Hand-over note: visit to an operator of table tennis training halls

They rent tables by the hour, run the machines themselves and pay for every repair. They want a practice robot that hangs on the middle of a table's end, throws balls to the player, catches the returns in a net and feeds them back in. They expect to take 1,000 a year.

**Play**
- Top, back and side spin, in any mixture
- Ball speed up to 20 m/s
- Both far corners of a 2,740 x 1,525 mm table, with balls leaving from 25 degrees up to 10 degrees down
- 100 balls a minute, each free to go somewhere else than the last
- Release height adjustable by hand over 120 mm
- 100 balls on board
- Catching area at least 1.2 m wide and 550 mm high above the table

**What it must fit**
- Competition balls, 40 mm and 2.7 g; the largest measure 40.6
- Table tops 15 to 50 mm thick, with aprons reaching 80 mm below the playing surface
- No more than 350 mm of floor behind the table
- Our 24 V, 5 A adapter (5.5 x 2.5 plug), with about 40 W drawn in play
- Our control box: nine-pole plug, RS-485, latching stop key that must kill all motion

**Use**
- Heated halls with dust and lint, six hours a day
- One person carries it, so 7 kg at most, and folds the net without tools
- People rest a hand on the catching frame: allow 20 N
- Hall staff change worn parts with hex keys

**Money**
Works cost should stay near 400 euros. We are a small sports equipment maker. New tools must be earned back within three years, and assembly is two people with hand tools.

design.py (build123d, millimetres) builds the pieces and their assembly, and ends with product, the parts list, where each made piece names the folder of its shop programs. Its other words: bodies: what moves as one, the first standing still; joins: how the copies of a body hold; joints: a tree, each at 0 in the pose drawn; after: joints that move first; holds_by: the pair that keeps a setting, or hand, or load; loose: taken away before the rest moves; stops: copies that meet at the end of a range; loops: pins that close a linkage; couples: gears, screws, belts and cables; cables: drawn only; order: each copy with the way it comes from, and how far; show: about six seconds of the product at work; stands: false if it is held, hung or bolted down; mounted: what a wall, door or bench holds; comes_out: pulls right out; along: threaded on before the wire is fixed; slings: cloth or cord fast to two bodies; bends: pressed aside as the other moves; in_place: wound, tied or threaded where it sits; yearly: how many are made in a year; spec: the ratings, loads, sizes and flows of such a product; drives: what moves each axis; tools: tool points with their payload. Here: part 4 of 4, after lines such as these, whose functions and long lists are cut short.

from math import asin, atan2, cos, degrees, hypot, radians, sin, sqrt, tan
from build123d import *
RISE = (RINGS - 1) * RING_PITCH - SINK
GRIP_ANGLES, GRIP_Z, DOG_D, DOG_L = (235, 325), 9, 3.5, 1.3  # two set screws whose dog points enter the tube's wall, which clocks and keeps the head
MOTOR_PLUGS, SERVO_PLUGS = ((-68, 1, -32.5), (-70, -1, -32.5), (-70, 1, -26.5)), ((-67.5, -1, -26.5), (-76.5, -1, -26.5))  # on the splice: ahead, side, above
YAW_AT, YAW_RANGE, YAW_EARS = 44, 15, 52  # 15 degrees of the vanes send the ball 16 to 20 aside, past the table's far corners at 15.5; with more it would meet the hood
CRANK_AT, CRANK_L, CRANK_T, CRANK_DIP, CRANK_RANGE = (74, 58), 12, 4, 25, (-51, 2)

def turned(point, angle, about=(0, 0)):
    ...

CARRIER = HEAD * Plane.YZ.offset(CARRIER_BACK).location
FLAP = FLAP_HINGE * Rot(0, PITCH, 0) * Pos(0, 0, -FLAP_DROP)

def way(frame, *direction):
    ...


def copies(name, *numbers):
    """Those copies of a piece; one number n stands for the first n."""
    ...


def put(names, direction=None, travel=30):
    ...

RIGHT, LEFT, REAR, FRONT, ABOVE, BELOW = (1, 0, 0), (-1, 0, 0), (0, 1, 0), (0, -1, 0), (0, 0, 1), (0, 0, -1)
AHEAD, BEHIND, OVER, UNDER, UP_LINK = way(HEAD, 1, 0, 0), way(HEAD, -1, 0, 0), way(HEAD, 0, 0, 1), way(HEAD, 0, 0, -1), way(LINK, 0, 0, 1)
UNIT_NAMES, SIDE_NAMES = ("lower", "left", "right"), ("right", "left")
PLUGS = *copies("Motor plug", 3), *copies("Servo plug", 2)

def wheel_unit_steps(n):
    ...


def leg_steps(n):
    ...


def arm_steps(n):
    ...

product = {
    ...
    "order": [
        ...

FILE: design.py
        {"put": ["Belt-1"], "in_place": "wound"},  # the endless belt is stretched over the pulleys' rims
        put("Feed motor cover-1", RIGHT, 80), put(copies("Feeder cover screw", 2), RIGHT), put("Belt cover-1", LEFT), put(copies("Feeder cover screw", 3, 4), LEFT),
        {"group": "electronics", "steps": [put("Board lid-1"), put(copies("Lid nut", 2), LEFT, 5), put(copies("Lid nut", 3, 4), RIGHT, 5), put(copies("Board standoff", 6), FRONT), put("Main board-1", REAR), put(copies("Board screw", 6), REAR)]},
        put("@electronics", FRONT), put(copies("Lid screw", 2), RIGHT), put(copies("Lid screw", 3, 4), LEFT),
        *leg_steps(1), *leg_steps(2),
        *arm_steps(1), *arm_steps(2), put([*copies("Friction washer", 2), *copies("Net stop", 2)], REAR),
        {"group": "hinge plate", "steps": [put("Hinge plate-1"), put(copies("Hinge plate nut", 6), REAR), put(copies("Net stop", 3, 4), FRONT), put(copies("Fold stop bolt", 2), FRONT)]},
        put("@hinge plate", REAR), put(copies("Pivot washer", 2), FRONT), put([*copies("Net bolt", 2), *copies("Pivot bolt", 2)], FRONT, 32),
        {"group": "head", "steps": [
            put("Carrier-1"), put("Outlet ring-1", AHEAD), put("Outlet set screw-1", way(CARRIER, *turned((1, 0), GRIP_ANGLES[1]), 0), 12), put("Harness splice-1", BEHIND), put("Splice screw-1", BEHIND),
            {"group": "pitch linkage", "steps": [
                put("Pitch plate-1"), put("Wear strip-1", way(FLAP, 0, 0, -1)), put("Trunnion-1", OVER), put("Trunnion pin-1", RIGHT), put("Trunnion pin-2", LEFT),
                put("Link rod-1", UP_LINK), put("Rod nut-1", UP_LINK, 50), put("Rod buffer-1", UP_LINK, 50),
                {"group": "spine", "steps": [put("Spine-1"), put("Yaw pin-1", OVER), put("Lead strip-1", UNDER)]}, put("@spine", OVER), put(copies("Hinge spacer", 2), OVER), put("Hinge pin-1", RIGHT)]},
            put("@pitch linkage", LEFT), put(copies("Spine bolt", 2), LEFT),
            {"group": "deflector", "steps": [
                put("Actuator plate-1"), put(copies("Servo standoff", 4), UNDER), put(copies("Hood nut", 4), OVER), put("Servo lead grommet-1", OVER),
                put(["Pitch servo-1", "Pitch servo output-1"], RIGHT, 40), put(copies("Pitch servo screw", 2), RIGHT),
                put(["Yaw servo-1", "Yaw servo output-1"], OVER, 50), put(copies("Yaw servo screw", 4), OVER, 40), put("Hood-1", UNDER), put(copies("Hood screw", 4), UNDER),
                {"group": "vanes", "steps": [put("Yoke-1"), put(copies("Vane screw", 4), OVER), put(copies("Vane spacer", 4), UNDER), put(["Right vane-1", "Left vane-1"], UNDER), put(copies("Nut plate", 2), UNDER)]},
                put("@vanes", UNDER, 80), put("Yoke screw-1", UNDER), put("Yaw bush-1", UNDER)]},
            put("@deflector", OVER, 120), put(copies("Plate screw", 2), OVER), put("Rod eye-1", UP_LINK, 40), put("Rod buffer-2", UP_LINK), put("Rod nut-2", UP_LINK),
            {"group": "crank", "steps": [put("Crank-1"), put("Crank pin-1", LEFT)]}, put("@crank", RIGHT), put("Crank screw-1", RIGHT),
            put("Cap-1", OVER, 60), put(copies("Cap screw", 2), RIGHT), put(copies("Cap screw", 3, 4), LEFT),
            put("Upper tube-1", BEHIND), put("Ball-1", AHEAD, 80), *[put(f"Carrier set screw-{n}", way(CARRIER, *turned((1, 0), angle), 0), 12) for n, angle in enumerate(GRIP_ANGLES, 1)],
            *wheel_unit_steps(1), *wheel_unit_steps(2), *wheel_unit_steps(3),
            *[put(name, (side, 0, 0), 10) for name, (_, side, _) in zip(PLUGS, (*MOTOR_PLUGS, *SERVO_PLUGS))]]},
        put("@head", ABOVE, 130), put("Star knob-1", REAR), put("Head plug-1", RIGHT),
        *[{"put": [f"{name.title()} trough-1"], "along": f"Net arm-{n}"} for n, name in enumerate(SIDE_NAMES, 1)],
        put(copies("Trough front", 2), FRONT), put("Trough back-1", REAR), put("Binding-1", FRONT), put("Back mesh-1", ABOVE, 700), put(copies("Pole pocket", 2), ABOVE, 50), put("Side mesh-1", RIGHT), put("Side mesh-2", LEFT),
        put(copies("Corner bracket", 2), FRONT), put(copies("Bracket screw", 2), FRONT),
        put([*copies("Ball", *range(2, 21)), *copies("White ball", 4)], ABOVE, 60), put("Ball-21", ABOVE, 60), put("White ball-5", ABOVE, 60),
    ],
    "show": [
        {"move": {"lower wheel": 720, "left wheel": 720, "right wheel": 720, "feed": 90}, "seconds": 1, "steady": True},
        {"move": {"lower wheel": 1440, "left wheel": 2160, "right wheel": 2160, "feed": 180, "yaw": -YAW_RANGE, "pitch": CRANK_RANGE[0]}, "seconds": 1, "steady": True},
        {"move": {"lower wheel": 2880, "left wheel": 2880, "right wheel": 2880, "feed": 360, "yaw": YAW_RANGE, "pitch": -CRANK_DIP}, "seconds": 1.5, "steady": True},
        {"move": {"lower wheel": 3600, "left wheel": 4320, "right wheel": 3600, "feed": 450, "yaw": 0, "pitch": 0}, "seconds": 1, "steady": True},
        {"move": {"height": RISE}, "seconds": 1},
        {"move": {"height": 0}, "seconds": 1},
    ],
    "stands": False,
    "mounted": ["Tongue-1", *copies("Table pad", 2)],
    "spec": {"grams": 6000, "volts": 24, "watts": 40},
}
